**Background**
Builders of 5-inch FPV quadcopters, which are flown by the picture from an on-board camera, buy a bare frame kit and add their own motors, electronics and battery. They crash often and mend at the field. We need such a kit with room for a full-size digital video unit. We expect to sell 1,000 kits a year. We are a small maker with lathes, mills, a router, a laser, a press brake, filament printers for rigid plastics and a moulding press. Our stockists carry metals, plastics, industrial laminates, rubber and fasteners.

**Goals**
- Carry four 127 mm propellers that touch neither each other nor the frame.
- Let a broken arm be changed with one hex key, without disturbing the electronics.
- Tilt the camera from 0 to 60 degrees.
- Hold two video aerials behind the craft, at least 40 mm apart, and the receiver's dipole. Their holders must survive landings.
- Stay non-conducting where a chafed lead, at up to 25 V, can touch the structure.

**Constraints**
- Motor diagonal: 250 mm at most.
- Kit with aerial holders: within 260 mm long, 240 mm wide and 65 mm high.
- Kit mass: 145 g at most.
- Thrust: 15 N from each motor. Flying mass: 0.7 kg.
- Carried at full thrust: battery 250 g, action camera on the nose 150 g, video unit 45 g.
- Motors: M3 screws on 16 to 19 mm circles.
- Boards: 30.5 mm square for M3 and 20 mm square for M2.
- Video unit: 37.8 x 44 x 14.4 mm. Some buyers instead bolt a transmitter to the board squares and use a two-hole SMA jack, with screws 12 mm apart.
- Camera: 19 mm wide and high, reaching 8 mm behind its pivot, or 20 mm and 7 mm; M2 side screws.
- Aerials: video necks 7 to 8 mm across, leads with 3.5 mm plugs; dipole sleeve 3 mm.

# The design

**What full thrust does to the frame**

Four motors at 15 N lift 0.7 kg, so everything on board feels 60 / 0.7 = 86 N per kilogram. The battery then presses with 21 N, the action camera with 13 N and the video unit with 4 N. Each arm is a cantilever with 15 N at its end. Crashes have no fixed load, so I plan for cheap breakage: the arm goes first and comes out alone.

**Spreading the rotors round the video unit**

The video unit is 37.8 mm wide and has to sit between two propellers. A square of motors on a 224 mm diagonal would put the propeller edges 15.7 mm from the centre line, inside the unit's half width. A square at the 250 mm limit clears it, but makes each arm about 13 mm longer, and an arm that long bends about 60 % more. I stretch the rectangle sideways instead, to 172 by 144 mm. The diagonal is 224 mm, the propellers clear each other by 17 mm lengthwise and 45 mm across, and their edges pass 22.5 mm from the centre line.

The boards sit at the centre, the camera at the nose and the video unit behind the boards, all between two decks. The battery goes on top, because underneath it would take every landing.

**Four loose arms, not one cross**

A one-piece cross has fewer joints, but one broken arm scraps it and the whole craft must be stripped. I use four separate arms lying on the bottom plate. A small chevron brace clamps each pair from above. Left and right roots butt at the centre line, so a sideways blow passes into the neighbour. One flat shape serves all four corners, with two arms turned over.

Two M3 screws hold each arm. One ends in a press nut in the brace, the other in a standoff. The root ends 94 mm inboard of the motor and the screws average 11.3 mm short of that, so thrust loads the pair with 15 x 94 / 11.3 = 125 N. One M3 screw at 0.9 N m clamps with roughly 0.9 / (0.2 x 0.003) = 1,500 N.

**Which laminate**

All flat structure is routed sheet, which needs no tools at 1,000 kits a year. Carbon laminate is the stiffest choice, but it conducts and is not among our stock sheets. Glass-epoxy insulates, but it is about 0.5 g/cm³ denser than phenolic, and on some 55 cm³ of sheet that adds 27 g and breaks the mass limit. I choose phenolic laminate. Its low stiffness stays an open point.

The arm is 5 mm thick and its shank tapers from about 10.8 to 8.8 mm. At the edge of the brace, 73.5 mm from the motor, the moment is 1.1 N m and the stress about 25 MPa, against a bending strength near 100 MPa. With a modulus near 8 GPa the motor rises 15 x 73.5³ / (3 x 8,000 x 105) = 2.4 mm. That is the price of this sheet. Carbon, at about 55 GPa, would give about 0.35 mm from the same outline.

The decks, braces and side plates are 2.5 mm thick, and the lips under nose and tail are 2 mm.

**Why the decks stand 25 mm apart**

Two things set the height. A 19 mm camera reaching 8 mm behind its pivot sweeps a radius of √(8² + 9.5²) = 12.4 mm, so a pivot 12.5 mm above the deck clears at every tilt, but by less than 0.1 mm and before any play. Behind, an arm and a brace take 7.5 mm, which leaves 17.5 mm over the rear brace for the 14.4 mm video unit. A 20 mm stock standoff would leave only 12.5 mm.

The four end standoffs are therefore bought at 25 mm. The four on the braces must be 17.5 mm, which is no stock length, so they are turned.

**Nose and camera**

Two side plates stand 20 mm apart, with tabs in both decks. They are 0.04 mm taller than the standoffs, so the nose screws clamp them. One M2 screw a side is the pivot. A second runs in a 62 degree arc slot and locks the tilt by friction. The plates reach 14.9 mm ahead of the pivot as a guard. A 19 mm camera takes two shims, which aren't in the kit yet.

The upper deck is forked to let the camera tilt. At 60 degrees the top of a 20 mm camera passes the deck's underside (10 - 12.5 x cos 60°) / sin 60° = 4.3 mm behind the pivot. The fork is therefore 21 mm wide as far as 4.9 mm behind it. In a 20 mm fork with well-rounded corners, such a camera would touch above about 40 degrees if its square body reached more than 7.5 mm ahead of the pivot. Further back the fork narrows, and 1.8 mm of deck is left before the pockets for the side plates' top tabs.

**Soft parts that hold by stretch**

Video unit, aerials and dipole need holders that give in a crash. I make them in TPU of 95 Shore A. Printing would suit this volume, but our printers handle rigid plastics only, so they are injection-moulded, which means draft, parting lines and slides. Their 5.8 mm bores grip the 6 mm collars of the standoffs. On the rear standoffs the antenna mount, receiver holder and cage tails stack to 25.3 mm, and the top plate squeezes them by 0.3 mm.

The cage's room is 0.6 mm smaller than the unit in length and width and 0.2 mm lower. Its floor holds the unit 0.7 mm above the press nuts. The antenna mount has one prong rising at 47 degrees and one dipping 10.5 degrees, with its socket turned up 14 degrees so that the aerial points slightly above level.

**Wires**

Motor wires run inward along the arms. The battery lead leaves by the open side of the board bay. With the video unit fitted, the long window in the top plate is no use for it, as the unit lies about 1 mm below. The cage is open at the top at both ends, so leads are laid in without unplugging. The aerial leads pass through the antenna mount's hub into open 3.6 mm channels under the prongs.

Two chafed leads on one bare standoff could short the battery and start a fire. The nose standoffs and the four on the braces therefore wear heat-shrink sleeves, 0.4 mm thick. The cage's rings cover the tops of the rear two, and the soft parts cover the tail standoffs.

**Building and mending**

Press the nuts into the braces. Fit the four M3 x 22 stack screws, then arms, braces, arm screws and short standoffs. Add lips and long standoffs, and shrink the sleeves onto the nose and brace standoffs with hot air. Push on the antenna mount, receiver holder and cage, in that order, and press in the side plates. The top plate goes on with eight countersunk screws, and the self-adhesive rubber battery pad last. The two rear press-nut screws have a 0.5 mm washer, so that they end flush below the video unit.

The lips space the feet down, so the frame stands on the four lip screw heads and the other heads stay at least 1.5 mm off the ground. To change an arm, take out its two screws from below, ease the other two of that brace and slide the arm out. All frame screws take a 2 mm key.

**Check against the brief**

- Propellers: met at rest, with 17 mm between discs and 2.1 mm to the filled cage. At full thrust the arm's slope is about 0.05, so a propeller 20 mm above it leans in by nearly 1 mm. To be tested.
- Diagonal: met, 224 mm of the 250 allowed.
- Envelope: met, 228 x 217 x 56 mm within 260 x 240 x 65.
- Mass: about 129 g by estimate against 145 g, to be weighed.
- Thrust: met for the shank's static strength, 25 MPa against near 100. Fatigue from vibration, the arm at its screw holes and the brace, which the arm pries on, are to be tested.
- Carried loads: to be tested, above all the soft cage and the strapped battery.
- Arm change: met for the frame's own screws. Those of the motor are the buyer's.
- Camera tilt: to be tested. A 19 mm camera clears the lower deck by only about 0.1 mm. The play of its M2 screws in 2.2 mm holes can use that up, so the pivot must be raised slightly before release and the fork worked out again. A 20 mm one clears the upper deck's fork at 60 degrees by about 0.4 mm. A deeper camera tilts less.
- Aerials: met for spacing, about 47 mm between socket mouths. Grip, also that of the 2.5 mm eyes on the dipole's 3 mm sleeve, and survival in landings are to be tested.
- Non-conducting structure: met for all sheet parts, and for the standoffs of a kit built with its cage, but for 0.5 mm left bare above each heat-shrink sleeve. Without the cage, the top 5.5 mm of the rear brace standoffs and 2.5 mm of the tail ones are bare. These ends, screws and nuts still conduct, so the goal is missed where leads pass them, and two chafed leads on one of them can short the battery and start a fire. Before release, the bare ends, nuts and screws within reach of a lead must get insulating sleeves or caps, which add a little mass and fitting work. Still to be worked out are a cap that holds on a press nut 1.5 mm high, with only 0.7 mm above it under the video unit, and sleeves for the stack screws and their nuts that suit the buyer's boards.
- Motor, board and transmitter patterns: met, with slots for 16 to 19 mm circles, squares of 30.5 and 20 mm, and jack screws 12 mm apart. The board squares repeat 61 mm behind the centre.
- Volume: not shown. Routing needs no tools, but 1,000 kits are 12,000 sheet pieces a year, and the router's hours for them must be worked out. Three moulds are a heavy commitment for it, and must be costed before release.

The main weak spot is arm stiffness. With about 40 g at its end, an arm rings near 60 Hz, which may disturb the flight controller. Carbon cut to the same outlines would raise that to about 165 Hz, but would give up the insulation. So the frame must first be flown with a common controller, and the arm made thicker or wider if the ringing can't be filtered out. The lower antenna head clears the ground by only 0.3 mm and relies on folding up when it touches. It must be tried with an aerial fitted, and the prong's dip reduced if it drags. The model still lacks the shims for a 19 mm camera, and the insulation for nuts, screws and the standoffs' bare ends.

design.py (build123d, millimetres) builds the pieces and their assembly, and ends with product, the parts list, where each made piece names the folder of its shop programs. Its other words: bodies: what moves as one, the first standing still; joins: how the copies of a body hold; joints: a tree, each at 0 in the pose drawn; after: joints that move first; lifted: off the floor for this move; order: each copy with the way it comes from, and how far; show: about six seconds of the product at work; comes_out: pulls right out; part_of: the larger machine; carries: the load of its use; yearly: how many are made in a year; spec: the ratings, loads, sizes and flows of such a product.

FILE: design.py
"""Mark4-HD 5 inch FPV frame kit. The nose points to -y, the craft's left is +x.

An outline is a list of corners (x, y, radius); a symmetric one lists its +x half.
"""
from build123d import *


# Sheets
PLATE_T = 2.5
ARM_T = 5
LIP_T = 2
PAD_T = 1
ARM_CHAMFER, TOP_CHAMFER = 0.4, 0.25
INSIDE_R = 0.9  # smallest inside corner of the thin plates, but for the tabs' dog-bones
ARM_INSIDE_R = 1.1

# M3 hardware; every screw is driven to 0.9 N m with medium threadlocker
M3, M3_PITCH = 3, 0.5
M3_CLEAR, M2_CLEAR = 3.2, 2.2
BUTTON_D, BUTTON_H, KEY_AF = 5.7, 1.65, 2  # ISO 7380
SUNK_D, SUNK_H, COUNTERSINK_D = 6, 1.7, 6.3  # DIN 7991
PRESS_NUT_D, PRESS_NUT_H, PRESS_HOLE_D = 6.3, 1.5, 4.2
PRESS_SHANK_D, PRESS_SHANK_H = 4.28, 1.5  # the knurl, 4.6 over its teeth, cuts into the hole and is drawn plain
STACK_NUT_D, STACK_NUT_H = 6, 3  # the knurl is drawn plain
TOP_SCREW_L = 8
LIP_SCREW_L = 10
NUT_SCREW_L = 12
WASHER_D, WASHER_T = 7, 0.5  # ISO 7089, under the two screws below the video unit: they end flush with their nuts
POST_SCREW_L = 16
STACK_SCREW_L = 22  # stands free for the boards

# Standoffs: the long one is a stock length and is bought; the short one is not, and is turned to match it
LONG_POST = 25
SHORT_POST = LONG_POST - ARM_T - PLATE_T
POST_D, POST_WAIST_D, POST_COLLAR, POST_TAPER, POST_CHAMFER = 6, 5, 4, 0.8, 0.3
POST_CORE_D, POST_THREAD = 2.5, 8  # drilled through and tapped this deep from each end
KNURL_COUNT, KNURL_ROWS, KNURL_ROW_PITCH = 14, 3, 0.85  # diamonds round and along each collar
KNURL_DIAMOND, KNURL_DEPTH = (1.4, 1.8), 0.2

# Heights: the frame stands on the heads of the four lip screws
LIP_Z = BUTTON_H
BOTTOM_Z = LIP_Z + LIP_T
DECK_Z = BOTTOM_Z + PLATE_T
BRACE_Z = DECK_Z + ARM_T
BRACE_TOP_Z = BRACE_Z + PLATE_T
TOP_Z = DECK_Z + LONG_POST
PAD_Z = TOP_Z + PLATE_T

# Screw pairs (half width, y); the arm screws repeat at -y
NOSE_POST = (16, -72)
TAIL_POST = (9.5, 86)
INNER_SCREW = (10, 35)
OUTER_SCREW = (18.5, 26.5)
STACK_M3, STACK_M2 = 30.5, 20  # standard 30.5 x 30.5 and 20 x 20 board squares
VIDEO_Y = 61

# Arm: along its own x, with the motor axis at the origin
MOTOR_X, MOTOR_Y = 86, 72
ARM_SWEEP = 30.5
MOTOR_BORE = 7.2
MOTOR_CIRCLES = (16, 19)  # standard 16 x 19 motor pattern, M3
ARM_TIP = (27.2, 0, 2.8)
ARM_PAD = [(19.8, 6.4, 22), (10.4, 8.3, 2), (7.9, 10.7, 1.5), (3.7, 9.9, 1.5), (1.9, 7.7, 1.5),
           (-1.9, 7.7, 1.5), (-3.7, 9.9, 1.5), (-8.1, 10.7, 1.5), (-13.6, 4.3, 11)]
ARM_WINDOW = [(8.5, 0, ARM_INSIDE_R), (12.9, 3.6, 1.5), (20.8, 0, ARM_INSIDE_R), (12.9, -3.6, 1.5)]
ROOT_GAP = 0.05  # from the centre line, where left and right roots butt
ROOT_FRONT = [(5, 29.8, 4), (17.3, 20.6, 4), (23, 24, 4)]  # in the body's frame, shared with the brace
ROOT_BACK = [(9.5, 40.4, 4), (3, 35.3, 4)]
ROOT_BUTT = (29.8, 35.3)
ROOT_SHANK = [(22.6, 28.4, 2), (16.2, 37.2, 2)]

# Arm brace
BRACE = [*ROOT_FRONT, (22.8, 29.2, 1.5), (25.2, 31.8, 1.5), (19, 39.6, 1.5), (15.3, 38, 2), *ROOT_BACK]

# Bottom plate
BOTTOM_NOSE = [(0, -87.2, 12), (6.5, -85.8, 1.5), (9, -87.6, 1.5), (18.3, -84.6, 11), (20.4, -71.2, 2.5), (15.2, -66.6, 2)]
BOTTOM_WAIST = [(16.8, 10, 2), (19.4, 12.6, 2), (19.4, 17.5, 3), (23.6, 24.5, 2), (22.4, 29.5, 2)]  # repeats at -y
BOTTOM_NECK = (16.8, -45, 6)
BOTTOM_TAIL = [(18.5, 38, 3), (18.5, 47.6, 2), (12.4, 53, 2), (11.8, 69, 2), (18.9, 75.2, 2), (17.7, 79.5, 2),
               (13.6, 82, 1.5), (13, 88.6, 2), (8, 91.6, 1.5), (4.8, 88.4, 1.5), (0, 87.8, 10)]
BOTTOM_WINDOWS = [
    [(1.7, -70.5, 1), (1.7, -59.8, 1), (8.3, -61.3, 1.2), (7.6, -72, 1.2)],
    [(1.7, -57.2, 1), (1.7, -41.8, 1), (9.3, -47.2, 1.5), (8.7, -59, 1.2)],
    [(1.7, 43, 1), (1.7, 56, 1), (6.6, 57.4, 1.2), (5.4, 42, 1.2)],
    [(1.7, 58.3, 1), (1.7, 67.3, 1), (5.7, 68.8, 1.2), (6.3, 59.7, 1.2)]]
STACK_WINDOW = [(5.4, 9.4, 1), (1.8, 11.6, 1), (4.8, 24, 2), (10.2, 20, 2)]  # in all four quarters
NOSE_WINDOW = [(0, -82.6, 2), (3.2, -81.6, 1.2), (5, -74.4, 1.2), (0, -73, 2)]
TAIL_WINDOW = [(0, 69, 2), (5.4, 71.4, 1.2), (4.4, 82, 1.2), (0, 83.6, 2)]
BELLY_SLOT_X, BELLY_SLOT = 6.3, (8.8, 2.2)

# Lips
FRONT_LIP = [(0, -88.2, 12), (6.2, -86.8, 1.5), (8.7, -88.7, 2), (19.4, -85.5, 12), (21.5, -71.4, 3), (16, -66.6, 2),
             (10, -68, 2), (9, -71, 2)]
REAR_LIP = [(6, 82, 1), (15, 82, 1), (14.2, 89.4, 2), (8, 93, 1.5), (4.4, 89.6, 1.5), (0, 89, 10)]
REAR_LIP_NOTCH = [(0, 84.4, 2), (4.6, 83, 1)]

# Camera side plate: drawn as (y, height above the deck)
CAMERA_W = 20  # standard 20 mm camera, or a 19 mm one with two shims; M2 side screws
SIDE_PINCH = 0.04  # taller than the standoffs, so that the nose screws clamp it between the decks
SIDE_H = LONG_POST + SIDE_PINCH
CAMERA_PIVOT = (-81.5, 12.5)
TILT_SLOT_R, TILT_SLOT_FROM, TILT_SLOT_SWEEP = 5.8, 28, 62
FORK_Y = -81.4
SIDE_GUARD = [(FORK_Y - 0.2, LONG_POST + PLATE_T, 0.3), (-96.4, LONG_POST + PLATE_T, 14.3), (-96.4, 12, 0.6), (-86.4, 6.4, 2.5)]
SIDE_BACK = [(-75.6, 0, 0.3), (-74.4, 10, 6), (-71.6, 16.9, 3), (-47.6, 18.8, 1.5), (-43, 23, 1.5)]
TIE_RELIEF = (-64.8, -49.8, 2)  # from, to, depth: cable ties pass under the nose slots
FOOT_TAB = (-83.4, -78.4, -0.04)  # from, to, and the play along its slot: a light press
TOP_TABS = [(-74.8, -69, 0.05), (-46.6, -43, 0.6)]  # the rear one only guides sideways
FOOT_TAB_H, TOP_TAB_H, POCKET_DEPTH = 2.3, 1.1, 1.2  # the shoulders bear, not the tabs' ends
TAB_SLOT_W = PLATE_T + 0.05  # cut to suit each batch of sheet
TAB_RELIEF_R = 0.7  # dog-bones at the tabs' roots and in the slots' corners
RELIEF_INSET = 0.6  # dog-bone at the step for the fork

# Top plate
TRUSS_EDGE = [(13, -5.5, 6), (13.6, -3.5, 6), (13.6, 3.5, 6), (13, 5.5, 6)]
TOP = [(5.2, -72, 8), (8.4, -76.6, 1), (10.5, -76.6, INSIDE_R), (10.5, FORK_Y, 0.6),  # the fork clears a 20 mm camera at 60 degrees
       (13, FORK_Y, 2), (19.9, -77, 8), (19.9, -69.2, 3), (14.5, -65, 4),
       (14.5, -40.6, 2), (15.7, -39, 2), (15.3, -31.4, 2), (13, -29.4, 2), *TRUSS_EDGE, (13.2, 18, 2), (22.4, 23.8, 2),
       (22.4, 29, 2.5), (13.4, 35, 2), (10.3, 68.5, 4), (15.3, 76, 3), (13, 89, 2.5), (6, 92.4, 1), (5.7, 84.4, 2),
       (0, 81, 1.5)]
TRUSS_WINDOWS = [  # in all four quarters
    [(1.3, 1.4, INSIDE_R), (1.3, 12.2, INSIDE_R), (9.9, 1.4, INSIDE_R)],
    [(9.2, 6.2, INSIDE_R), (2.4, 14.6, INSIDE_R), (9.2, 24.2, INSIDE_R)]]
END_WINDOW = [(1.3, 17.4, INSIDE_R), (1.3, 35.2, INSIDE_R), (9.3, 28, INSIDE_R)]
EYE_WINDOW = [(6.6, -71.4, INSIDE_R), (3, -68.3, 2), (1.9, -64.3, 1.2), (5.9, -59.7, INSIDE_R), (7.7, -62.7, 1.2)]
CHEVRON_WINDOW = [(0, -38.2, 3), (7.8, -41.2, 1.3), (7.8, -44.1, 1.3)]
LEAD_WINDOW = [(0, 38.6, 2), (6.2, 42.3, 1.5), (4.4, 63.7, 2), (0, 65.8, 3)]
TIE_SLOT_X, TIE_SLOT_Y, TIE_SLOT_PITCH, TIE_SLOT, TIE_SLOT_ANGLE = 11.1, -56.8, 5.9, (3.3, 2.1), -25
SMA_Y, SMA_D, SMA_SCREWS, SMA_SLOT = 73.8, 7.7, 12, (3.5, M2_CLEAR)  # standard two-hole flanged SMA jack, for builds without the video cage

# Battery pad
PAD = [(0, -17.6, 1.5), (9, -28, 2), (12.9, -27.4, 2), *[(x - 0.1, y, r) for x, y, r in TRUSS_EDGE], (13.3, 36, 10),
       (10.9, 60, 1.5), (4.7, 60, 0.8), *LEAD_WINDOW[1::-1]]
PAD_HOLE, PAD_HOLE_D = (9.3, 35.2), 6.2
GRIP_GROOVES = ((45, 0.3), (-45, 0.25))  # angle and depth: two sets cross to a diamond grip
GRIP_Y, GRIP_COUNT, GRIP_PITCH, GRIP_W, GRIP_L = 16, 46, 1.8, 0.3, 90

# Soft fittings, drawn unstretched. They are moulded, as the printers run no TPU
DRAFT, LEAD_IN = 0.5, 0.3
SLEEVE_R, RIB_R = POST_D / 2 - 0.1, POST_WAIST_D / 2 - 0.1  # each bore grips the standoff's collar, and its ribs the waist
SLEEVE_RIBS, SLEEVE_RIB_W = 3, 1.2
STACK_SQUEEZE = 0.3  # of mount, holder and cage tails, by the top plate
RING_D = 10  # at the rear standoffs

# Video cage: it stretches over the unit, which goes in at the open front with its camera lead trailing
VIDEO_UNIT = (37.8, 44, 14.4)  # standard full-size digital video unit
CAGE_GRIP = (0.6, 0.6, 0.2)
CAGE_ROOM = [unit - grip for unit, grip in zip(VIDEO_UNIT, CAGE_GRIP)]
CAGE_Y, CAGE_WALL, CAGE_R = 53.3, 1.5, 3.5
CAGE_FLOOR = PRESS_NUT_H + 0.7  # carries the unit clear of the press nuts and their screws' tips
CAGE_W, CAGE_L, CAGE_H = CAGE_ROOM[0] + 2 * CAGE_WALL, CAGE_ROOM[1] + 2 * CAGE_WALL, SHORT_POST
CAGE_RAIL, CAGE_BAR, ROOF_BAR_Y, FLOOR_BARS_Y = 4.5, 6, 53.3, (42, 66)
CAGE_WINDOW, CAGE_WINDOW_H, CAGE_SILL = 31, 10.2, 3.6
CAGE_MOUTH_W, CAGE_PLUG_GAP = CAGE_W - 2 * CAGE_RAIL, 27  # both ends are open at the top, so that the leads are laid in
CAGE_RING_D, CAGE_RING_H, CAGE_TAIL_T = 9, 5, 2.5
CAGE_TAIL = [(CAGE_W / 2, 70, 0), (CAGE_W / 2, 73.5, 4), (13.5, 88, 0), (6.5, 83, 0), (CAGE_PLUG_GAP / 2, CAGE_Y + CAGE_L / 2, 0)]

# Receiver holder
HOLDER_T, HOLDER_ARM_X, HOLDER_ARM_W, HOLDER_ARM_T = 4.5, 10.1, 3.4, 3
HOLDER_BRIDGE, HOLDER_BRIDGE_T = (78.6, 82), 2.5
HOLDER_Z = LONG_POST - CAGE_TAIL_T - HOLDER_T  # above the deck
EYE, EYE_D = (104, -3.2), 7.6  # height from the holder's underside
EYE_MOUTH, EYE_THROAT = 3.6, 2.5  # the throat grips a standard 3 mm receiver dipole
HOLDER_KNEE = (102.5, 96)  # where the arm's top and underside turn down

# Antenna mount
MOUNT_H, SLEEVE_D = HOLDER_Z + STACK_SQUEEZE, 9.6
PRONG_ROOT, PRONG_ANGLES = (82, 9.6), (47, -10.5)  # the lower prong folds up when it meets the ground
PRONG_START, PRONG_NECK, PRONG_FLARE, PRONG_L = 4.5, 35.5, 4.5, 49.5  # along each prong from the root
PRONG_SECTION, PRONG_R = (6, 10.4), 1.3
HEAD_BULGE_D, HEAD_RIDGE, HEAD_CHAMFER = 10.2, 1.3, 0.6
HEAD_BOX, HEAD_BOX_STEP = (8, 9.5), 1.5  # width, and reach toward the other prong; it ends short of the mouth
CHANNEL_W = 3.6  # passes a standard 3.5 mm MMCX plug; it is open on each prong's underside
HUB_SLOT_Y = 92.4  # the leads come through the hub as far as the fork
ANTENNA_SOCKET_D, ANTENNA_SOCKET_L, SOCKET_LEAD_IN = 6, 8.5, 0.6  # slit by the channel, it grips a standard 7 to 8 mm antenna neck
SOCKET_TILTS = (0, 14)  # from each prong's line: the lower antenna points up, clear of the ground

# Heat-shrink sleeves insulate the standoffs where no soft fitting does; each ends short of what is above it
SHRINK_T, SHRINK_GAP = 0.4, 0.5
NOSE_SLEEVE, FRONT_SLEEVE, REAR_SLEEVE = [bare - SHRINK_GAP for bare in (LONG_POST, SHORT_POST, SHORT_POST - CAGE_RING_H)]

ON_BASE = (Align.CENTER, Align.CENTER, Align.MIN)
FROM_BELOW = Rotation(180, 0, 0)


def outline(corners):
    """A face with rounded corners."""
    with BuildSketch(mode=Mode.PRIVATE) as sketch:
        with BuildLine():
            FilletPolyline([c[:2] for c in corners], radius=[c[2] for c in corners], close=True)
        make_face()
    face = sketch.face()
    return face if face.normal_at().Z > 0 else -face


def flipped(corners, sx=1, sy=1):
    return [(sx * x, sy * y, r) for x, y, r in corners]


def symmetric(half):
    return outline(half + flipped([c for c in reversed(half) if c[0]], sx=-1))


def both_sides(corners):
    return [outline(flipped(corners, sx)) for sx in (1, -1)]


def quarters(corners):
    return both_sides(corners) + both_sides(flipped(corners, sy=-1))


def pair(at, sy=1):
    return [(at[0], sy * at[1]), (-at[0], sy * at[1])]


def square(side, y=0):
    return pair((side / 2, y - side / 2)) + pair((side / 2, y + side / 2))


def on_arm(x, y, *radius):
    """A point of the body, seen from the rear left arm."""
    point = Vector(x - MOTOR_X, y - MOTOR_Y).rotate(Axis.Z, -ARM_SWEEP)
    return (point.X, point.Y, *radius)


def tab_slots(tab):
    """The two slots for a tab of the side plates. The dog-bones go sideways, and leave the ends flat."""
    start, end, play = tab
    length = end - start + play
    with BuildSketch(mode=Mode.PRIVATE) as sketch, Locations(pair(((CAMERA_W + PLATE_T) / 2, (start + end) / 2))):
        Rectangle(TAB_SLOT_W, length)
        with GridLocations(0, length - 2 * TAB_RELIEF_R, 1, 2):
            SlotCenterToCenter(TAB_SLOT_W, 2 * TAB_RELIEF_R)
    return sketch.sketch


ARM_HOLES = [on_arm(*INNER_SCREW), on_arm(*OUTER_SCREW)]
NUT_PLACES = pair(OUTER_SCREW, -1) + pair(INNER_SCREW)
SHORT_POST_PLACES = pair(INNER_SCREW, -1) + pair(OUTER_SCREW)
LONG_POST_PLACES = pair(NOSE_POST) + pair(TAIL_POST)
TOP_SCREW_PLACES = LONG_POST_PLACES + SHORT_POST_PLACES
BOTTOM_M3_HOLES = TOP_SCREW_PLACES + NUT_PLACES + square(STACK_M3) + square(STACK_M3, VIDEO_Y)
BOTTOM_M2_HOLES = square(STACK_M2) + square(STACK_M2, VIDEO_Y)


def arm_sketch():
    root = [ROOT_SHANK[1], *ROOT_BACK, (ROOT_GAP, ROOT_BUTT[1], 0.6), (ROOT_GAP, ROOT_BUTT[0], 0.6), *ROOT_FRONT, ROOT_SHANK[0]]
    with BuildSketch() as sketch:
        add(outline([ARM_TIP, *ARM_PAD, *[on_arm(*c) for c in root], *flipped(ARM_PAD[::-1], sy=-1)]))
        add(outline(ARM_WINDOW), mode=Mode.SUBTRACT)
        Circle(MOTOR_BORE / 2, mode=Mode.SUBTRACT)
        with PolarLocations(sum(MOTOR_CIRCLES) / 4, 4, start_angle=45):
            SlotCenterToCenter((MOTOR_CIRCLES[1] - MOTOR_CIRCLES[0]) / 2, M3_CLEAR, mode=Mode.SUBTRACT)
    return sketch.sketch


def make_arm():
    with BuildPart() as arm:
        extrude(arm_sketch(), ARM_T, dir=(0, 0, 1))
        faces = arm.faces().sort_by(Axis.Z)
        chamfer(faces[0].outer_wire().edges() + faces[-1].outer_wire().edges(), ARM_CHAMFER)
        with Locations(ARM_HOLES):
            Hole(M3_CLEAR / 2)
    return arm.part


def bottom_plate_sketch():
    with BuildSketch() as sketch:
        add(symmetric([*BOTTOM_NOSE, BOTTOM_NECK, *flipped(BOTTOM_WAIST[::-1], sy=-1), *BOTTOM_WAIST, *BOTTOM_TAIL]))
        for window in BOTTOM_WINDOWS:
            add(both_sides(window), mode=Mode.SUBTRACT)
        add([*quarters(STACK_WINDOW), symmetric(NOSE_WINDOW), symmetric(TAIL_WINDOW)], mode=Mode.SUBTRACT)
        with Locations(pair((BELLY_SLOT_X, 0))):
            SlotOverall(*BELLY_SLOT, rotation=90, mode=Mode.SUBTRACT)
    return sketch.sketch


def make_bottom_plate():
    with BuildPart() as plate:
        extrude(bottom_plate_sketch(), PLATE_T, dir=(0, 0, 1))
        extrude(tab_slots(FOOT_TAB), PLATE_T, dir=(0, 0, 1), mode=Mode.SUBTRACT)
        with Locations(BOTTOM_M3_HOLES):
            Hole(M3_CLEAR / 2)
        with Locations(BOTTOM_M2_HOLES):
            Hole(M2_CLEAR / 2)
    return plate.part


def top_plate_sketch():
    with BuildSketch() as sketch:
        add(symmetric(TOP))
        for window in (*TRUSS_WINDOWS, END_WINDOW):
            add(quarters(window), mode=Mode.SUBTRACT)
        add([*both_sides(EYE_WINDOW), symmetric(CHEVRON_WINDOW), symmetric(LEAD_WINDOW)], mode=Mode.SUBTRACT)
        for side in (1, -1):
            with Locations((side * TIE_SLOT_X, TIE_SLOT_Y)), GridLocations(0, TIE_SLOT_PITCH, 1, 3):
                SlotOverall(*TIE_SLOT, rotation=side * TIE_SLOT_ANGLE, mode=Mode.SUBTRACT)
        with Locations((0, SMA_Y)):
            Circle(SMA_D / 2, mode=Mode.SUBTRACT)
            with GridLocations(SMA_SCREWS, 0, 2, 1):
                SlotOverall(*SMA_SLOT, rotation=90, mode=Mode.SUBTRACT)
    return sketch.sketch


def make_top_plate():
    with BuildPart() as plate:
        extrude(top_plate_sketch(), PLATE_T, dir=(0, 0, 1))
        chamfer(plate.faces().sort_by(Axis.Z)[-1].outer_wire().edges(), TOP_CHAMFER)
        with Locations((0, 0, PLATE_T)), Locations(TOP_SCREW_PLACES):
            CounterSinkHole(M3_CLEAR / 2, COUNTERSINK_D / 2, counter_sink_angle=90)
        for tab in TOP_TABS:  # blind pockets for the side plates
            extrude(tab_slots(tab), POCKET_DEPTH, dir=(0, 0, 1), mode=Mode.SUBTRACT)
    return plate.part


def make_brace(nuts, posts):
    with BuildPart() as brace:
        extrude(symmetric(BRACE), PLATE_T)
        with Locations(pair(nuts)):
            Hole(PRESS_HOLE_D / 2)
        with Locations(pair(posts)):
            Hole(M3_CLEAR / 2)
    return brace.part


def make_front_brace():
    return make_brace(nuts=OUTER_SCREW, posts=INNER_SCREW)


def make_rear_brace():
    return make_brace(nuts=INNER_SCREW, posts=OUTER_SCREW)


def front_lip_sketch():
    with BuildSketch() as sketch:
        add(symmetric(FRONT_LIP))
        add(symmetric(NOSE_WINDOW), mode=Mode.SUBTRACT)
    return sketch.sketch


def rear_lip_sketch():
    return symmetric(REAR_LIP_NOTCH + REAR_LIP)


def make_front_lip():
    with BuildPart() as lip:
        extrude(front_lip_sketch(), LIP_T, dir=(0, 0, 1))
        with Locations(pair(NOSE_POST)):
            Hole(M3_CLEAR / 2)
    return lip.part


def make_rear_lip():
    with BuildPart() as lip:
        extrude(rear_lip_sketch(), LIP_T)
        with Locations(pair(TAIL_POST)):
            Hole(M3_CLEAR / 2)
    return lip.part


def side_plate_sketch():
    tie_from, tie_to, tie_depth = TIE_RELIEF
    top = [(TOP_TABS[1][1], SIDE_H, 0), (tie_to, SIDE_H, 0.3), (tie_to, SIDE_H - tie_depth, 1),
           (tie_from, SIDE_H - tie_depth, 1), (tie_from, SIDE_H, 0.3), (SIDE_GUARD[0][0], SIDE_H, 0)]
    roots = [(FOOT_TAB[0] - TAB_RELIEF_R, 0), (FOOT_TAB[1] + TAB_RELIEF_R, 0), (TOP_TABS[0][0] - TAB_RELIEF_R, SIDE_H),
             (TOP_TABS[0][1] + TAB_RELIEF_R, SIDE_H), (TOP_TABS[1][0] - TAB_RELIEF_R, SIDE_H)]
    with BuildSketch() as sketch:
        add(outline([*SIDE_GUARD, (SIDE_GUARD[-1][0], 0, 0.3), *SIDE_BACK, *top]))
        with Locations((FOOT_TAB[0], -FOOT_TAB_H)):
            Rectangle(FOOT_TAB[1] - FOOT_TAB[0], FOOT_TAB_H, align=Align.MIN)
        for start, end, _ in TOP_TABS:
            with Locations((start, SIDE_H)):
                Rectangle(end - start, TOP_TAB_H, align=Align.MIN)
        tips = sketch.vertices().filter_by_position(Axis.Y, SIDE_H + TOP_TAB_H - 0.01, SIDE_H + TOP_TAB_H + 0.01)
        chamfer(sketch.vertices().group_by(Axis.Y)[0] + tips, LEAD_IN)
        with Locations(roots):
            Circle(TAB_RELIEF_R, mode=Mode.SUBTRACT)
        with Locations((SIDE_GUARD[0][0] + RELIEF_INSET, SIDE_H + RELIEF_INSET)):
            Circle(INSIDE_R, mode=Mode.SUBTRACT)
        with BuildLine(mode=Mode.PRIVATE) as tilt:
            CenterArc(CAMERA_PIVOT, TILT_SLOT_R, TILT_SLOT_FROM, TILT_SLOT_SWEEP)
        SlotArc(tilt.edge(), M2_CLEAR, mode=Mode.SUBTRACT)
    return sketch.sketch


def make_side_plate():
    with BuildPart() as plate:
        extrude(side_plate_sketch(), PLATE_T, dir=(0, 0, 1))
        with Locations(CAMERA_PIVOT):
            Hole(M2_CLEAR / 2)
    return plate.part


def knurl_diamond():
    """One dent of the knurl, with its point toward -x."""
    across, along = KNURL_DIAMOND
    with BuildPart(mode=Mode.PRIVATE) as dent:
        with BuildSketch(Plane.YZ.offset(KNURL_DEPTH / 4)) as base:
            Polygon((across / 2, 0), (0, along / 2), (-across / 2, 0), (0, -along / 2), align=None)
        loft([base.sketch.face(), Vertex(-KNURL_DEPTH, 0, 0)], ruled=True)
    return dent.part


def make_standoff(length):
    """Knurled at both collars and tapped M3 from both ends."""
    collar, waist = POST_D / 2, POST_WAIST_D / 2
    half = [(POST_CORE_D / 2, POST_THREAD), (M3 / 2, POST_THREAD), (M3 / 2, 0), (collar - POST_CHAMFER, 0),
            (collar, POST_CHAMFER), (collar, POST_COLLAR), (waist, POST_COLLAR + POST_TAPER)]
    with BuildPart() as post:
        with BuildSketch(Plane.XZ):
            Polygon(*half, *[(r, length - z) for r, z in reversed(half)], align=None)
        revolve(axis=Axis.Z)
        diamond, middle = knurl_diamond(), (POST_COLLAR + POST_CHAMFER) / 2
        rows = [Location((0, 0, z + (row - (KNURL_ROWS - 1) / 2) * KNURL_ROW_PITCH), (0, 0, row * 180 / KNURL_COUNT))
                for z in (middle, length - middle) for row in range(KNURL_ROWS)]
        with Locations(rows), PolarLocations(collar, KNURL_COUNT, start_angle=90 / KNURL_COUNT):
            add(diamond, mode=Mode.SUBTRACT)
    return post.part


def make_long_standoff():
    return make_standoff(LONG_POST)


def make_short_standoff():
    return make_standoff(SHORT_POST)


def pad_sketch():
    with BuildSketch() as sketch:
        add(symmetric(PAD))
        for window in TRUSS_WINDOWS:
            add(quarters(window), mode=Mode.SUBTRACT)
        add(both_sides(END_WINDOW), mode=Mode.SUBTRACT)
        with Locations(pair(PAD_HOLE)):
            Circle(PAD_HOLE_D / 2, mode=Mode.SUBTRACT)
    return sketch.sketch


def make_battery_pad():
    with BuildPart() as pad:
        extrude(pad_sketch(), PAD_T, dir=(0, 0, 1))
        for angle, depth in GRIP_GROOVES:
            along = Vector(1, 0, 0).rotate(Axis.Z, angle)
            with BuildSketch(Plane((0, GRIP_Y, PAD_T), x_dir=along.rotate(Axis.Z, 90), z_dir=along)):
                with GridLocations(GRIP_PITCH, 0, GRIP_COUNT, 1):
                    Rectangle(GRIP_W, 2 * depth)
            extrude(amount=GRIP_L / 2, both=True, clean=False, mode=Mode.SUBTRACT)
    return pad.part


def sleeve_ribs(profile):
    """Ribs in a sleeve's bore, which press on the standoff's waist. The profile is (radius, height)."""
    with BuildPart(mode=Mode.PRIVATE) as rib:
        with BuildSketch(Plane.XZ):
            Polygon(*profile, align=None)
        extrude(amount=SLEEVE_RIB_W / 2, both=True)
    return [place * rib.part for place in PolarLocations(0, SLEEVE_RIBS, start_angle=90).locations]


def cage_rings():
    """Round the middle standoffs."""
    with BuildSketch(mode=Mode.PRIVATE) as sketch:
        with Locations(pair(((CAGE_W + CAGE_MOUTH_W) / 4, OUTER_SCREW[1] + CAGE_RING_D / 2))):
            Rectangle((CAGE_W - CAGE_MOUTH_W) / 2, POST_D)
        with Locations(pair(OUTER_SCREW)):
            Circle(CAGE_RING_D / 2)
    return sketch.sketch


def cage_tails():
    """From the cage's rear corners to the rear standoffs."""
    with BuildSketch(mode=Mode.PRIVATE) as sketch:
        add(both_sides(CAGE_TAIL))
        with Locations(pair(TAIL_POST)):
            Circle(RING_D / 2)
    return sketch.sketch


def cage_room():
    """From the roof down through the floor."""
    with BuildPart(mode=Mode.PRIVATE) as room:
        with BuildSketch(Plane.XY.offset(CAGE_FLOOR + CAGE_ROOM[2])), Locations((0, CAGE_Y)):
            RectangleRounded(*CAGE_ROOM[:2], CAGE_R - CAGE_WALL)
        extrude(amount=-CAGE_FLOOR - CAGE_ROOM[2])
        draft(room.faces().filter_by(Axis.Z, reverse=True), Plane.XY.offset(CAGE_FLOOR + CAGE_ROOM[2]), DRAFT)
    return room.part


def make_video_cage():
    with BuildPart() as cage:
        with BuildSketch(), Locations((0, CAGE_Y)):
            RectangleRounded(CAGE_W, CAGE_L, CAGE_R)
        extrude(amount=CAGE_H)
        for ears, post, height in ((cage_rings(), OUTER_SCREW, CAGE_RING_H), (cage_tails(), TAIL_POST, CAGE_TAIL_T)):
            with BuildSketch(Plane.XY.offset(CAGE_H)):
                add(ears)
            extrude(amount=-height)
            with Locations((0, 0, CAGE_H - height)), Locations(pair(post)), Locations(FROM_BELOW):
                CounterSinkHole(SLEEVE_R, SLEEVE_R + LEAD_IN, depth=height, counter_sink_angle=90)
        add(cage_room(), mode=Mode.SUBTRACT)
        # The floor is two cross bars
        with BuildSketch(), Locations([(0, y) for y in FLOOR_BARS_Y]):
            Rectangle(CAGE_W - CAGE_WALL, CAGE_BAR)
        extrude(amount=CAGE_FLOOR)
        # The roof keeps two rails and a cross bar
        with BuildSketch(Plane.XY.offset(CAGE_H)):
            with Locations((0, CAGE_Y)):
                Rectangle(CAGE_MOUTH_W, CAGE_ROOM[1])
            with Locations((0, ROOF_BAR_Y)):
                Rectangle(CAGE_W, CAGE_BAR, mode=Mode.SUBTRACT)
        extrude(amount=CAGE_FLOOR + CAGE_ROOM[2] - CAGE_H, mode=Mode.SUBTRACT)
        # Side windows for air, card slot and USB; the mouth in front; the gap for the antenna plugs behind
        with Locations((0, CAGE_Y, CAGE_SILL)):
            Box(CAGE_W, CAGE_WINDOW, CAGE_WINDOW_H, align=ON_BASE, mode=Mode.SUBTRACT)
        with Locations((0, CAGE_Y - CAGE_ROOM[1] / 2, 0)):
            Box(CAGE_MOUTH_W, 2 * CAGE_WALL, CAGE_H, align=ON_BASE, mode=Mode.SUBTRACT)
        with Locations((0, CAGE_Y + CAGE_ROOM[1] / 2, CAGE_SILL)):
            Box(CAGE_PLUG_GAP, 2 * CAGE_WALL, CAGE_H, align=ON_BASE, mode=Mode.SUBTRACT)
    return cage.part


def prong_planes():
    """Upper and lower prong: z runs along each, and y toward the other."""
    return [Plane((0, *PRONG_ROOT), x_dir=(side, 0, 0), z_dir=Vector(0, 1, 0).rotate(Axis.X, angle))
            for side, angle in zip((1, -1), PRONG_ANGLES)]


def prong_body():
    """A flat stem, and a head: a round swelling for the socket, a ridge on the outer side and a box on the inner."""
    head, bulge, (width, depth) = PRONG_NECK + PRONG_FLARE, HEAD_BULGE_D / 2, PRONG_SECTION
    (box_w, box_reach), box_end = HEAD_BOX, PRONG_L - HEAD_BOX_STEP
    with BuildPart(mode=Mode.PRIVATE) as box:
        with BuildSketch(Plane.XY.offset(PRONG_NECK)), Locations((0, box_reach / 2)):
            Rectangle(box_w, box_reach)
        extrude(amount=box_end - PRONG_NECK)
        chamfer(box.edges().group_by(Axis.Z)[0].sort_by(Axis.Y)[-1], PRONG_FLARE)
        fillet([edge for edge in box.edges() if abs(edge.center().X) > 1 and edge.center().Y > depth / 2], PRONG_R)
        for side in (1, -1):
            split(bisect_by=Plane((side * box_w / 2, 0, head), z_dir=(-side * PRONG_FLARE, 0, box_w - width)))
    with BuildPart(mode=Mode.PRIVATE) as prong:
        with BuildSketch(Plane.YZ):
            Polygon((depth / 2, PRONG_START), (depth / 2, head), (0, PRONG_L), (-depth / 2 - HEAD_RIDGE, PRONG_L),
                    (-depth / 2 - HEAD_RIDGE, head), (-depth / 2, PRONG_NECK), (-depth / 2, PRONG_START), align=None)
        extrude(amount=width / 2, both=True)
        fillet([edge for edge in prong.edges() if abs(edge.center().X) > 1 and abs(edge.center().Y) > depth / 2 - 0.1], PRONG_R)
        add(box.part)
        with BuildSketch(Plane.YZ):
            Polygon((0, PRONG_NECK - 1), (width / 2 - 0.5, PRONG_NECK - 1), (bulge, head - 0.5), (bulge, PRONG_L - HEAD_CHAMFER),
                    (bulge - HEAD_CHAMFER, PRONG_L), (0, PRONG_L), align=None)
        revolve(axis=Axis.Z)
    return prong.part


def antenna_socket(tilt):
    """The room for an antenna's neck, tilted toward the other prong."""
    socket, half = ANTENNA_SOCKET_D / 2, ANTENNA_SOCKET_L / 2
    with BuildPart(mode=Mode.PRIVATE) as room:
        with BuildSketch(Plane.YZ):
            Polygon((0, -half), (socket, -half), (socket, half - 2 * SOCKET_LEAD_IN), (socket + SOCKET_LEAD_IN, half),
                    (socket + SOCKET_LEAD_IN, half + 2), (0, half + 2), align=None)
        revolve(axis=Axis.Z)
    return Location((0, 0, PRONG_L - half), (-tilt, 0, 0)) * room.part


def prong_way(down, start, tilt):
    """The lead's channel, which runs on as the socket's slit, and the socket. down: the sign of y on the open side."""
    open_side = (Align.CENTER, Align.MIN if down > 0 else Align.MAX)
    with BuildPart(mode=Mode.PRIVATE) as way:
        with BuildSketch(Plane.XY.offset(start)):
            Circle(CHANNEL_W / 2)
            Rectangle(CHANNEL_W, PRONG_SECTION[1] / 2, align=open_side)
        extrude(amount=PRONG_L - start)
        with BuildSketch(Plane.XY.offset(PRONG_NECK - 1)):
            Rectangle(CHANNEL_W, HEAD_BOX[1], align=open_side)
        extrude(amount=PRONG_L - PRONG_NECK + 1)
        add(antenna_socket(tilt))
    return way.part


def lead_ways():
    """The upper prong's way, the lower one's, and the slot through the hub that leads to both."""
    upper, lower = prong_planes()
    with BuildPart(mode=Mode.PRIVATE) as slot:
        with Locations((0, HUB_SLOT_Y, 0)):
            Box(CHANNEL_W, 2 * SLEEVE_D, 2 * MOUNT_H, align=(Align.CENTER, Align.MAX, Align.MIN))
        split(bisect_by=Plane(upper.origin, z_dir=upper.y_dir))
    return upper * prong_way(1, -SLEEVE_D, SOCKET_TILTS[0]), lower * prong_way(-1, PRONG_START, SOCKET_TILTS[1]), slot.part


def make_antenna_mount():
    prongs, ways = [plane * prong_body() for plane in prong_planes()], lead_ways()
    ribs = sleeve_ribs([(POST_D / 2, POST_COLLAR), (POST_D / 2, MOUNT_H), (RIB_R, MOUNT_H), (RIB_R, POST_COLLAR + POST_TAPER)])
    with BuildPart() as mount:
        with BuildSketch(), Locations((0, TAIL_POST[1])):
            SlotCenterToCenter(2 * TAIL_POST[0], SLEEVE_D)
        extrude(amount=MOUNT_H)
        with Locations(pair(TAIL_POST)):
            with Locations(FROM_BELOW):
                CounterSinkHole(SLEEVE_R, SLEEVE_R + LEAD_IN, counter_sink_angle=90)
            add(ribs)
        add(prongs)
        for way in ways:
            add(way, mode=Mode.SUBTRACT)
    return mount.part


def make_receiver_holder():
    slant = Vector(1, 0).rotate(Axis.Z, 40) * EYE_D / 2
    collar = LONG_POST - POST_COLLAR - HOLDER_Z
    ribs = sleeve_ribs([(POST_D / 2, LEAD_IN), (POST_D / 2, collar), (RIB_R, collar - POST_TAPER), (RIB_R, 3 * LEAD_IN)])
    with BuildPart() as holder:
        with BuildSketch(Plane.YZ.offset(HOLDER_ARM_X)):
            add(outline([(TAIL_POST[1], 0, 0), (HOLDER_KNEE[1], 0, 2), (EYE[0] - slant.X, EYE[1] - slant.Y, 0),
                         (EYE[0] + slant.X, EYE[1] + slant.Y, 0), (HOLDER_KNEE[0], HOLDER_ARM_T, 2), (TAIL_POST[1], HOLDER_ARM_T, 0)]))
            with Locations(EYE):
                Circle(EYE_D / 2)
        extrude(amount=HOLDER_ARM_W)
        with Locations(Plane((HOLDER_ARM_X, *EYE), z_dir=(1, 0, 0))):
            Cone(EYE_THROAT / 2, EYE_MOUTH / 2, HOLDER_ARM_W, align=ON_BASE, mode=Mode.SUBTRACT)
        mirror(about=Plane.YZ)
        with BuildSketch(), Locations(pair(TAIL_POST)):
            Circle(RING_D / 2)
        extrude(amount=HOLDER_T)
        with BuildSketch(Plane.XY.offset(HOLDER_T)), Locations((0, sum(HOLDER_BRIDGE) / 2)):  # above the antenna plugs
            RectangleRounded(2 * TAIL_POST[0], HOLDER_BRIDGE[1] - HOLDER_BRIDGE[0], 1)
        extrude(amount=-HOLDER_BRIDGE_T)
        with Locations(pair(TAIL_POST)):
            with Locations(FROM_BELOW):
                CounterSinkHole(SLEEVE_R, SLEEVE_R + LEAD_IN, counter_sink_angle=90)
            add(ribs)
    return holder.part


def make_button_screw(length):
    with BuildPart() as screw:
        with BuildSketch(Plane.XZ):
            with BuildLine():
                Polyline((1.15, BUTTON_H), (0, BUTTON_H), (0, -length), (M3 / 2 - 0.35, -length), (M3 / 2, 0.35 - length),
                         (M3 / 2, 0), (BUTTON_D / 2, 0), (BUTTON_D / 2, 0.25))
                RadiusArc((BUTTON_D / 2, 0.25), (1.15, BUTTON_H), -M3)
            make_face()
        revolve(axis=Axis.Z)
        with BuildSketch(Plane.XY.offset(BUTTON_H)):
            RegularPolygon(KEY_AF / 2, 6, major_radius=False)
        extrude(amount=-1.1, mode=Mode.SUBTRACT)
    return screw.part


def make_top_screw():
    with BuildPart() as screw:
        with BuildSketch(Plane.XZ):
            Polygon((0, 0), (0, -TOP_SCREW_L), (M3 / 2 - 0.3, -TOP_SCREW_L), (M3 / 2, 0.3 - TOP_SCREW_L), (M3 / 2, -SUNK_H),
                    (SUNK_D / 2, (SUNK_D - M3) / 2 - SUNK_H), (SUNK_D / 2, 0), align=None)
        revolve(axis=Axis.Z)
        with BuildSketch():
            RegularPolygon(KEY_AF / 2, 6, major_radius=False)
        extrude(amount=-1.2, mode=Mode.SUBTRACT)
    return screw.part


def make_press_nut():
    with BuildPart() as nut:
        Cylinder(PRESS_NUT_D / 2, PRESS_NUT_H, align=ON_BASE)
        chamfer(nut.edges().sort_by(Axis.Z)[-1], 0.3)
        with Locations((0, 0, -PRESS_SHANK_H)):
            Cylinder(PRESS_SHANK_D / 2, PRESS_SHANK_H, align=ON_BASE)
        Hole(M3 / 2)
    return nut.part


def make_washer():
    with BuildPart() as washer:
        Cylinder(WASHER_D / 2, WASHER_T, align=ON_BASE)
        Hole(M3_CLEAR / 2)
    return washer.part


def make_sleeve(length):
    with BuildPart() as sleeve:
        Cylinder(SLEEVE_R + SHRINK_T, length, align=ON_BASE)
        Hole(SLEEVE_R)
    return sleeve.part


def make_stack_nut():
    with BuildPart() as nut:
        Cylinder(STACK_NUT_D / 2, STACK_NUT_H, align=ON_BASE)
        fillet(nut.edges().filter_by(GeomType.CIRCLE), 0.5)
        Hole(M3 / 2)
    return nut.part


if __name__ == "__main__":
    arm, side_plate = make_arm(), make_side_plate()
    long_standoff, short_standoff = make_long_standoff(), make_short_standoff()
    top_screw, press_nut, stack_nut, washer = make_top_screw(), make_press_nut(), make_stack_nut(), make_washer()
    lip_screw, nut_screw, post_screw, stack_screw = map(make_button_screw, (LIP_SCREW_L, NUT_SCREW_L, POST_SCREW_L, STACK_SCREW_L))
    nose_sleeve, front_sleeve, rear_sleeve = map(make_sleeve, (NOSE_SLEEVE, FRONT_SLEEVE, REAR_SLEEVE))
    rear_left = Location((MOTOR_X, MOTOR_Y, 0), (0, 0, ARM_SWEEP))
    top_screw_z = PAD_Z - (COUNTERSINK_D - M3) / 2 + SUNK_H
    assembly = Compound(children=[
        Location((0, 0, BOTTOM_Z)) * make_bottom_plate(),  # Bottom plate-1
        Location((0, 0, DECK_Z)) * rear_left * arm,  # Arm-1
        Location((0, 0, BRACE_Z), (0, 180, 0)) * rear_left * arm,  # Arm-2
        Location((0, 0, DECK_Z), (0, 0, 180)) * rear_left * arm,  # Arm-3
        Location((0, 0, BRACE_Z), (180, 0, 0)) * rear_left * arm,  # Arm-4
        Location((0, 0, BRACE_Z), (0, 0, 180)) * make_front_brace(),  # Front brace-1
        Location((0, 0, BRACE_Z)) * make_rear_brace(),  # Rear brace-1
        Location((0, 0, LIP_Z)) * make_front_lip(),  # Front lip-1
        Location((0, 0, LIP_Z)) * make_rear_lip(),  # Rear lip-1
        Location((CAMERA_W / 2, 0, DECK_Z)) * Plane.YZ.location * side_plate,  # Side plate-1
        Location((-CAMERA_W / 2 - PLATE_T, 0, DECK_Z)) * Plane.YZ.location * side_plate,  # Side plate-2
        *[Location((x, y, DECK_Z)) * long_standoff for x, y in LONG_POST_PLACES],  # Long standoff
        *[Location((x, y, BRACE_TOP_Z)) * short_standoff for x, y in SHORT_POST_PLACES],  # Short standoff
        *[Location((x, y, DECK_Z)) * nose_sleeve for x, y in LONG_POST_PLACES[:2]],  # Nose sleeve
        *[Location((x, y, BRACE_TOP_Z)) * front_sleeve for x, y in SHORT_POST_PLACES[:2]],  # Front sleeve
        *[Location((x, y, BRACE_TOP_Z)) * rear_sleeve for x, y in SHORT_POST_PLACES[2:]],  # Rear sleeve
        Location((0, 0, DECK_Z)) * make_antenna_mount(),  # Antenna mount-1
        Location((0, 0, DECK_Z + HOLDER_Z)) * make_receiver_holder(),  # Receiver holder-1
        Location((0, 0, BRACE_TOP_Z)) * make_video_cage(),  # Video cage-1
        Location((0, 0, TOP_Z)) * make_top_plate(),  # Top plate-1
        Location((0, 0, PAD_Z)) * make_battery_pad(),  # Battery pad-1
        *[Location((x, y, top_screw_z)) * top_screw for x, y in TOP_SCREW_PLACES],  # Top screw
        *[Location((x, y, LIP_Z)) * FROM_BELOW * lip_screw for x, y in LONG_POST_PLACES],  # Lip screw
        *[Location((x, y, BOTTOM_Z)) * FROM_BELOW * nut_screw for x, y in NUT_PLACES[:2]],  # Short arm screw
        *[Location((x, y, BOTTOM_Z - WASHER_T)) * FROM_BELOW * nut_screw for x, y in NUT_PLACES[2:]],  # Short arm screw
        *[Location((x, y, BOTTOM_Z - WASHER_T)) * washer for x, y in NUT_PLACES[2:]],  # Washer
        *[Location((x, y, BOTTOM_Z)) * FROM_BELOW * post_screw for x, y in SHORT_POST_PLACES],  # Long arm screw
        *[Location((x, y, BOTTOM_Z)) * FROM_BELOW * stack_screw for x, y in square(STACK_M3)],  # Stack screw
        *[Location((x, y, BRACE_TOP_Z)) * press_nut for x, y in NUT_PLACES],  # Press nut
        *[Location((x, y, DECK_Z)) * stack_nut for x, y in square(STACK_M3)],  # Stack nut
    ])


def copies(name, count):
    return [f"{name}-{k}" for k in range(1, count + 1)]


def tapped(length):
    return [{"male": False, "d": M3, "pitch": M3_PITCH, "from": [0, 0, z], "to": [0, 0, to]}
            for z, to in ((0, POST_THREAD), (length, length - POST_THREAD))]


CARBON = {"material": "phenolic laminate", "finish": "#55555c plastic"}
SOFT = {"material": "TPU", "finish": "#45454c plastic"}  # 95 Shore A
ANODISED = {"material": "aluminium 6061-T6", "finish": "grey anodised aluminium"}
GOLD_PLATED = {"material": "bolt steel 23MnB4", "finish": "brass"}  # gold-coloured plating
UP, DOWN = [0, 0, 1], [0, 0, -1]
SLEEVES = copies("Nose sleeve", 2) + copies("Front sleeve", 2) + copies("Rear sleeve", 2)
UNDONE = {"outer screw": -360 * NUT_SCREW_L / M3_PITCH, "inner screw": -360 * POST_SCREW_L / M3_PITCH}
ARM_PULL = 40
MOTOR_THRUST = 15  # newtons, from each of the buyer's motors
FLYING_KG, BATTERY_KG, ACTION_CAMERA_KG, VIDEO_UNIT_KG = 0.7, 0.25, 0.15, 0.045
FULL_THROTTLE = 4 * MOTOR_THRUST / FLYING_KG  # newtons on each kilogram

product = {
    "name": "Mark4-HD 5 inch FPV quadcopter frame",
    "yearly": 1000,
    "part_of": "FPV quadcopter",
    "pieces": {
        "Arm": {"folder": "arm", **CARBON},
        "Bottom plate": {"folder": "bottom_plate", **CARBON},
        "Top plate": {"folder": "top_plate", **CARBON},
        "Front brace": {"folder": "front_brace", **CARBON},
        "Rear brace": {"folder": "rear_brace", **CARBON},
        "Front lip": {"folder": "front_lip", **CARBON},
        "Rear lip": {"folder": "rear_lip", **CARBON},
        "Side plate": {"folder": "side_plate", **CARBON},
        "Short standoff": {"folder": "short_standoff", **ANODISED, "threads": tapped(SHORT_POST)},
        "Video cage": {"folder": "video_cage", **SOFT},
        "Antenna mount": {"folder": "antenna_mount", **SOFT},
        "Receiver holder": {"folder": "receiver_holder", **SOFT},
        "Battery pad": {"folder": "battery_pad", "material": "rubber EPDM", "finish": "#3c3c44 plastic"},
        "Long standoff": {"bought": f"round knurled aluminium standoff M3 x {LONG_POST}, female-female, {POST_D} across, anodised",
                          **ANODISED, "threads": tapped(LONG_POST)},
        "Top screw": {"bought": f"DIN 7991 countersunk socket screw M3 x {TOP_SCREW_L}, gold plated steel", **GOLD_PLATED,
                      "threads": [{"male": True, "d": M3, "pitch": M3_PITCH, "from": [0, 0, -SUNK_H], "to": [0, 0, -TOP_SCREW_L]}]},
        "Lip screw": {"bought": f"ISO7380 M3x{LIP_SCREW_L}", "finish": "blackened steel"},
        "Short arm screw": {"bought": f"ISO7380 M3x{NUT_SCREW_L}", **GOLD_PLATED},
        "Long arm screw": {"bought": f"ISO7380 M3x{POST_SCREW_L}", **GOLD_PLATED},
        "Stack screw": {"bought": f"ISO7380 M3x{STACK_SCREW_L}", "finish": "blackened steel"},
        "Washer": {"bought": "ISO7089 M3", "finish": "zinc steel"},
        "Nose sleeve": {"bought": f"heat-shrink polyolefin tube 9.5 to 4.8 mm, cut to {NOSE_SLEEVE:g} mm", "finish": "#2c2c30 plastic"},
        "Front sleeve": {"bought": f"heat-shrink polyolefin tube 9.5 to 4.8 mm, cut to {FRONT_SLEEVE:g} mm", "finish": "#2c2c30 plastic"},
        "Rear sleeve": {"bought": f"heat-shrink polyolefin tube 9.5 to 4.8 mm, cut to {REAR_SLEEVE:g} mm", "finish": "#2c2c30 plastic"},
        "Press nut": {"bought": f"knurled press nut M3 for laminate, {PRESS_NUT_D} x {PRESS_NUT_H}, for a {PRESS_HOLE_D} hole",
                      "material": "free-cutting steel 11SMnPb30", "finish": "zinc steel",
                      "threads": [{"male": False, "d": M3, "pitch": M3_PITCH, "from": [0, 0, -PRESS_SHANK_H], "to": [0, 0, PRESS_NUT_H]}]},
        "Stack nut": {"bought": f"round knurled nut M3, {STACK_NUT_D} x {STACK_NUT_H}", "material": "free-cutting steel 11SMnPb30", "finish": "blackened steel",
                      "threads": [{"male": False, "d": M3, "pitch": M3_PITCH, "from": [0, 0, 0], "to": [0, 0, STACK_NUT_H]}]},
    },
    # The kit has no drive. What moves is what a pilot undoes to change a broken arm: two screws, then the arm.
    # The arm is clamped, not guided: it slides once the other two screws of its brace are eased as well
    "bodies": {"frame": ["Bottom plate-1"], "arm": ["Arm-3"], "outer screw": ["Short arm screw-2"], "inner screw": ["Long arm screw-2"]},
    "joints": [
        *[{"name": name, "type": "screw", "on": "frame", "moves": name, "at": [-x, -y, BOTTOM_Z], "axis": UP, "pitch": M3_PITCH,
           "range": [UNDONE[name], 0], "comes_out": True, "lifted": True}
          for name, (x, y) in (("outer screw", OUTER_SCREW), ("inner screw", INNER_SCREW))],
        {"name": "arm change", "type": "slide", "on": "frame", "moves": "arm", "at": [-MOTOR_X, -MOTOR_Y, DECK_Z],
         "axis": list(Vector(-1, 0, 0).rotate(Axis.Z, ARM_SWEEP)), "range": [0, ARM_PULL], "after": UNDONE, "comes_out": True, "lifted": True},
    ],
    "show": [
        {"move": UNDONE, "seconds": 1.5},
        {"move": {"arm change": ARM_PULL}, "seconds": 1.5},
        {"move": {"arm change": 0}, "seconds": 1.5},
        {"move": {name: 0 for name in UNDONE}, "seconds": 1.5},
    ],
    "joins": [
        *[[nut, "Front brace-1", "press"] for nut in copies("Press nut", 4)[:2]],
        *[[nut, "Rear brace-1", "press"] for nut in copies("Press nut", 4)[2:]],
        *[[plate, "Bottom plate-1", "press"] for plate in copies("Side plate", 2)],
        *[[fitting, post, "press"] for fitting in ("Antenna mount-1", "Receiver holder-1", "Video cage-1") for post in copies("Long standoff", 4)[2:]],
        *[["Video cage-1", post, "press"] for post in copies("Short standoff", 4)[2:]],
        *[[sleeve, post, "press"] for sleeve, post in zip(SLEEVES, copies("Long standoff", 2) + copies("Short standoff", 4))],  # shrunk on
        ["Battery pad-1", "Top plate-1", "glue"],  # self-adhesive
    ],
    "order": [
        {"put": ["Bottom plate-1"]},
        {"put": copies("Stack screw", 4), "from": DOWN, "travel": 30},
        {"put": copies("Stack nut", 4), "from": UP, "travel": 25},
        {"put": ["Arm-1", "Arm-3"], "from": UP, "travel": 25},
        {"put": ["Arm-2", "Arm-4"], "from": UP, "travel": 25},
        {"group": "front brace", "steps": [{"put": ["Front brace-1"]}, {"put": copies("Press nut", 4)[:2], "from": UP, "travel": 10}]},
        {"put": ["@front brace"], "from": UP, "travel": 25},
        {"group": "rear brace", "steps": [{"put": ["Rear brace-1"]}, {"put": copies("Press nut", 4)[2:], "from": UP, "travel": 10}]},
        {"put": ["@rear brace"], "from": UP, "travel": 25},
        {"put": copies("Washer", 2), "from": DOWN, "travel": 10},
        {"put": copies("Short arm screw", 4), "from": DOWN, "travel": 20},
        {"put": copies("Long arm screw", 4), "from": DOWN, "travel": 25},
        {"put": copies("Short standoff", 4), "from": UP, "travel": 20},
        {"put": ["Front lip-1", "Rear lip-1"], "from": DOWN, "travel": 10},
        {"put": copies("Lip screw", 4), "from": DOWN, "travel": 20},
        {"put": copies("Long standoff", 4), "from": UP, "travel": 30},
        {"put": SLEEVES, "from": UP, "travel": 30},
        {"put": ["Antenna mount-1"], "from": UP, "travel": 40},
        {"put": ["Receiver holder-1"], "from": UP, "travel": 50},
        {"put": ["Video cage-1"], "from": UP, "travel": 50},
        {"put": copies("Side plate", 2), "from": UP, "travel": 35},
        {"put": ["Top plate-1"], "from": UP, "travel": 35},
        {"put": copies("Top screw", 8), "from": UP, "travel": 15},
        {"put": ["Battery pad-1"], "from": UP, "travel": 10},
    ],
    "carries": [{"on": [piece], "newtons": round(kg * FULL_THROTTLE)}
                for piece, kg in (("Battery pad-1", BATTERY_KG), ("Top plate-1", ACTION_CAMERA_KG), ("Video cage-1", VIDEO_UNIT_KG))],
    "spec": {
        "grams": 129,
        "mates": [["Bottom plate-1", f"holes {STACK_M3}"], ["Bottom plate-1", f"holes {STACK_M2}"]],
        "loads": [{"on": arm, "newtons": MOTOR_THRUST, "way": UP, "at": [sx * MOTOR_X, sy * MOTOR_Y, BRACE_Z]}
                  for arm, (sx, sy) in zip(copies("Arm", 4), ((1, 1), (-1, 1), (-1, -1), (1, -1)))],
    },
}
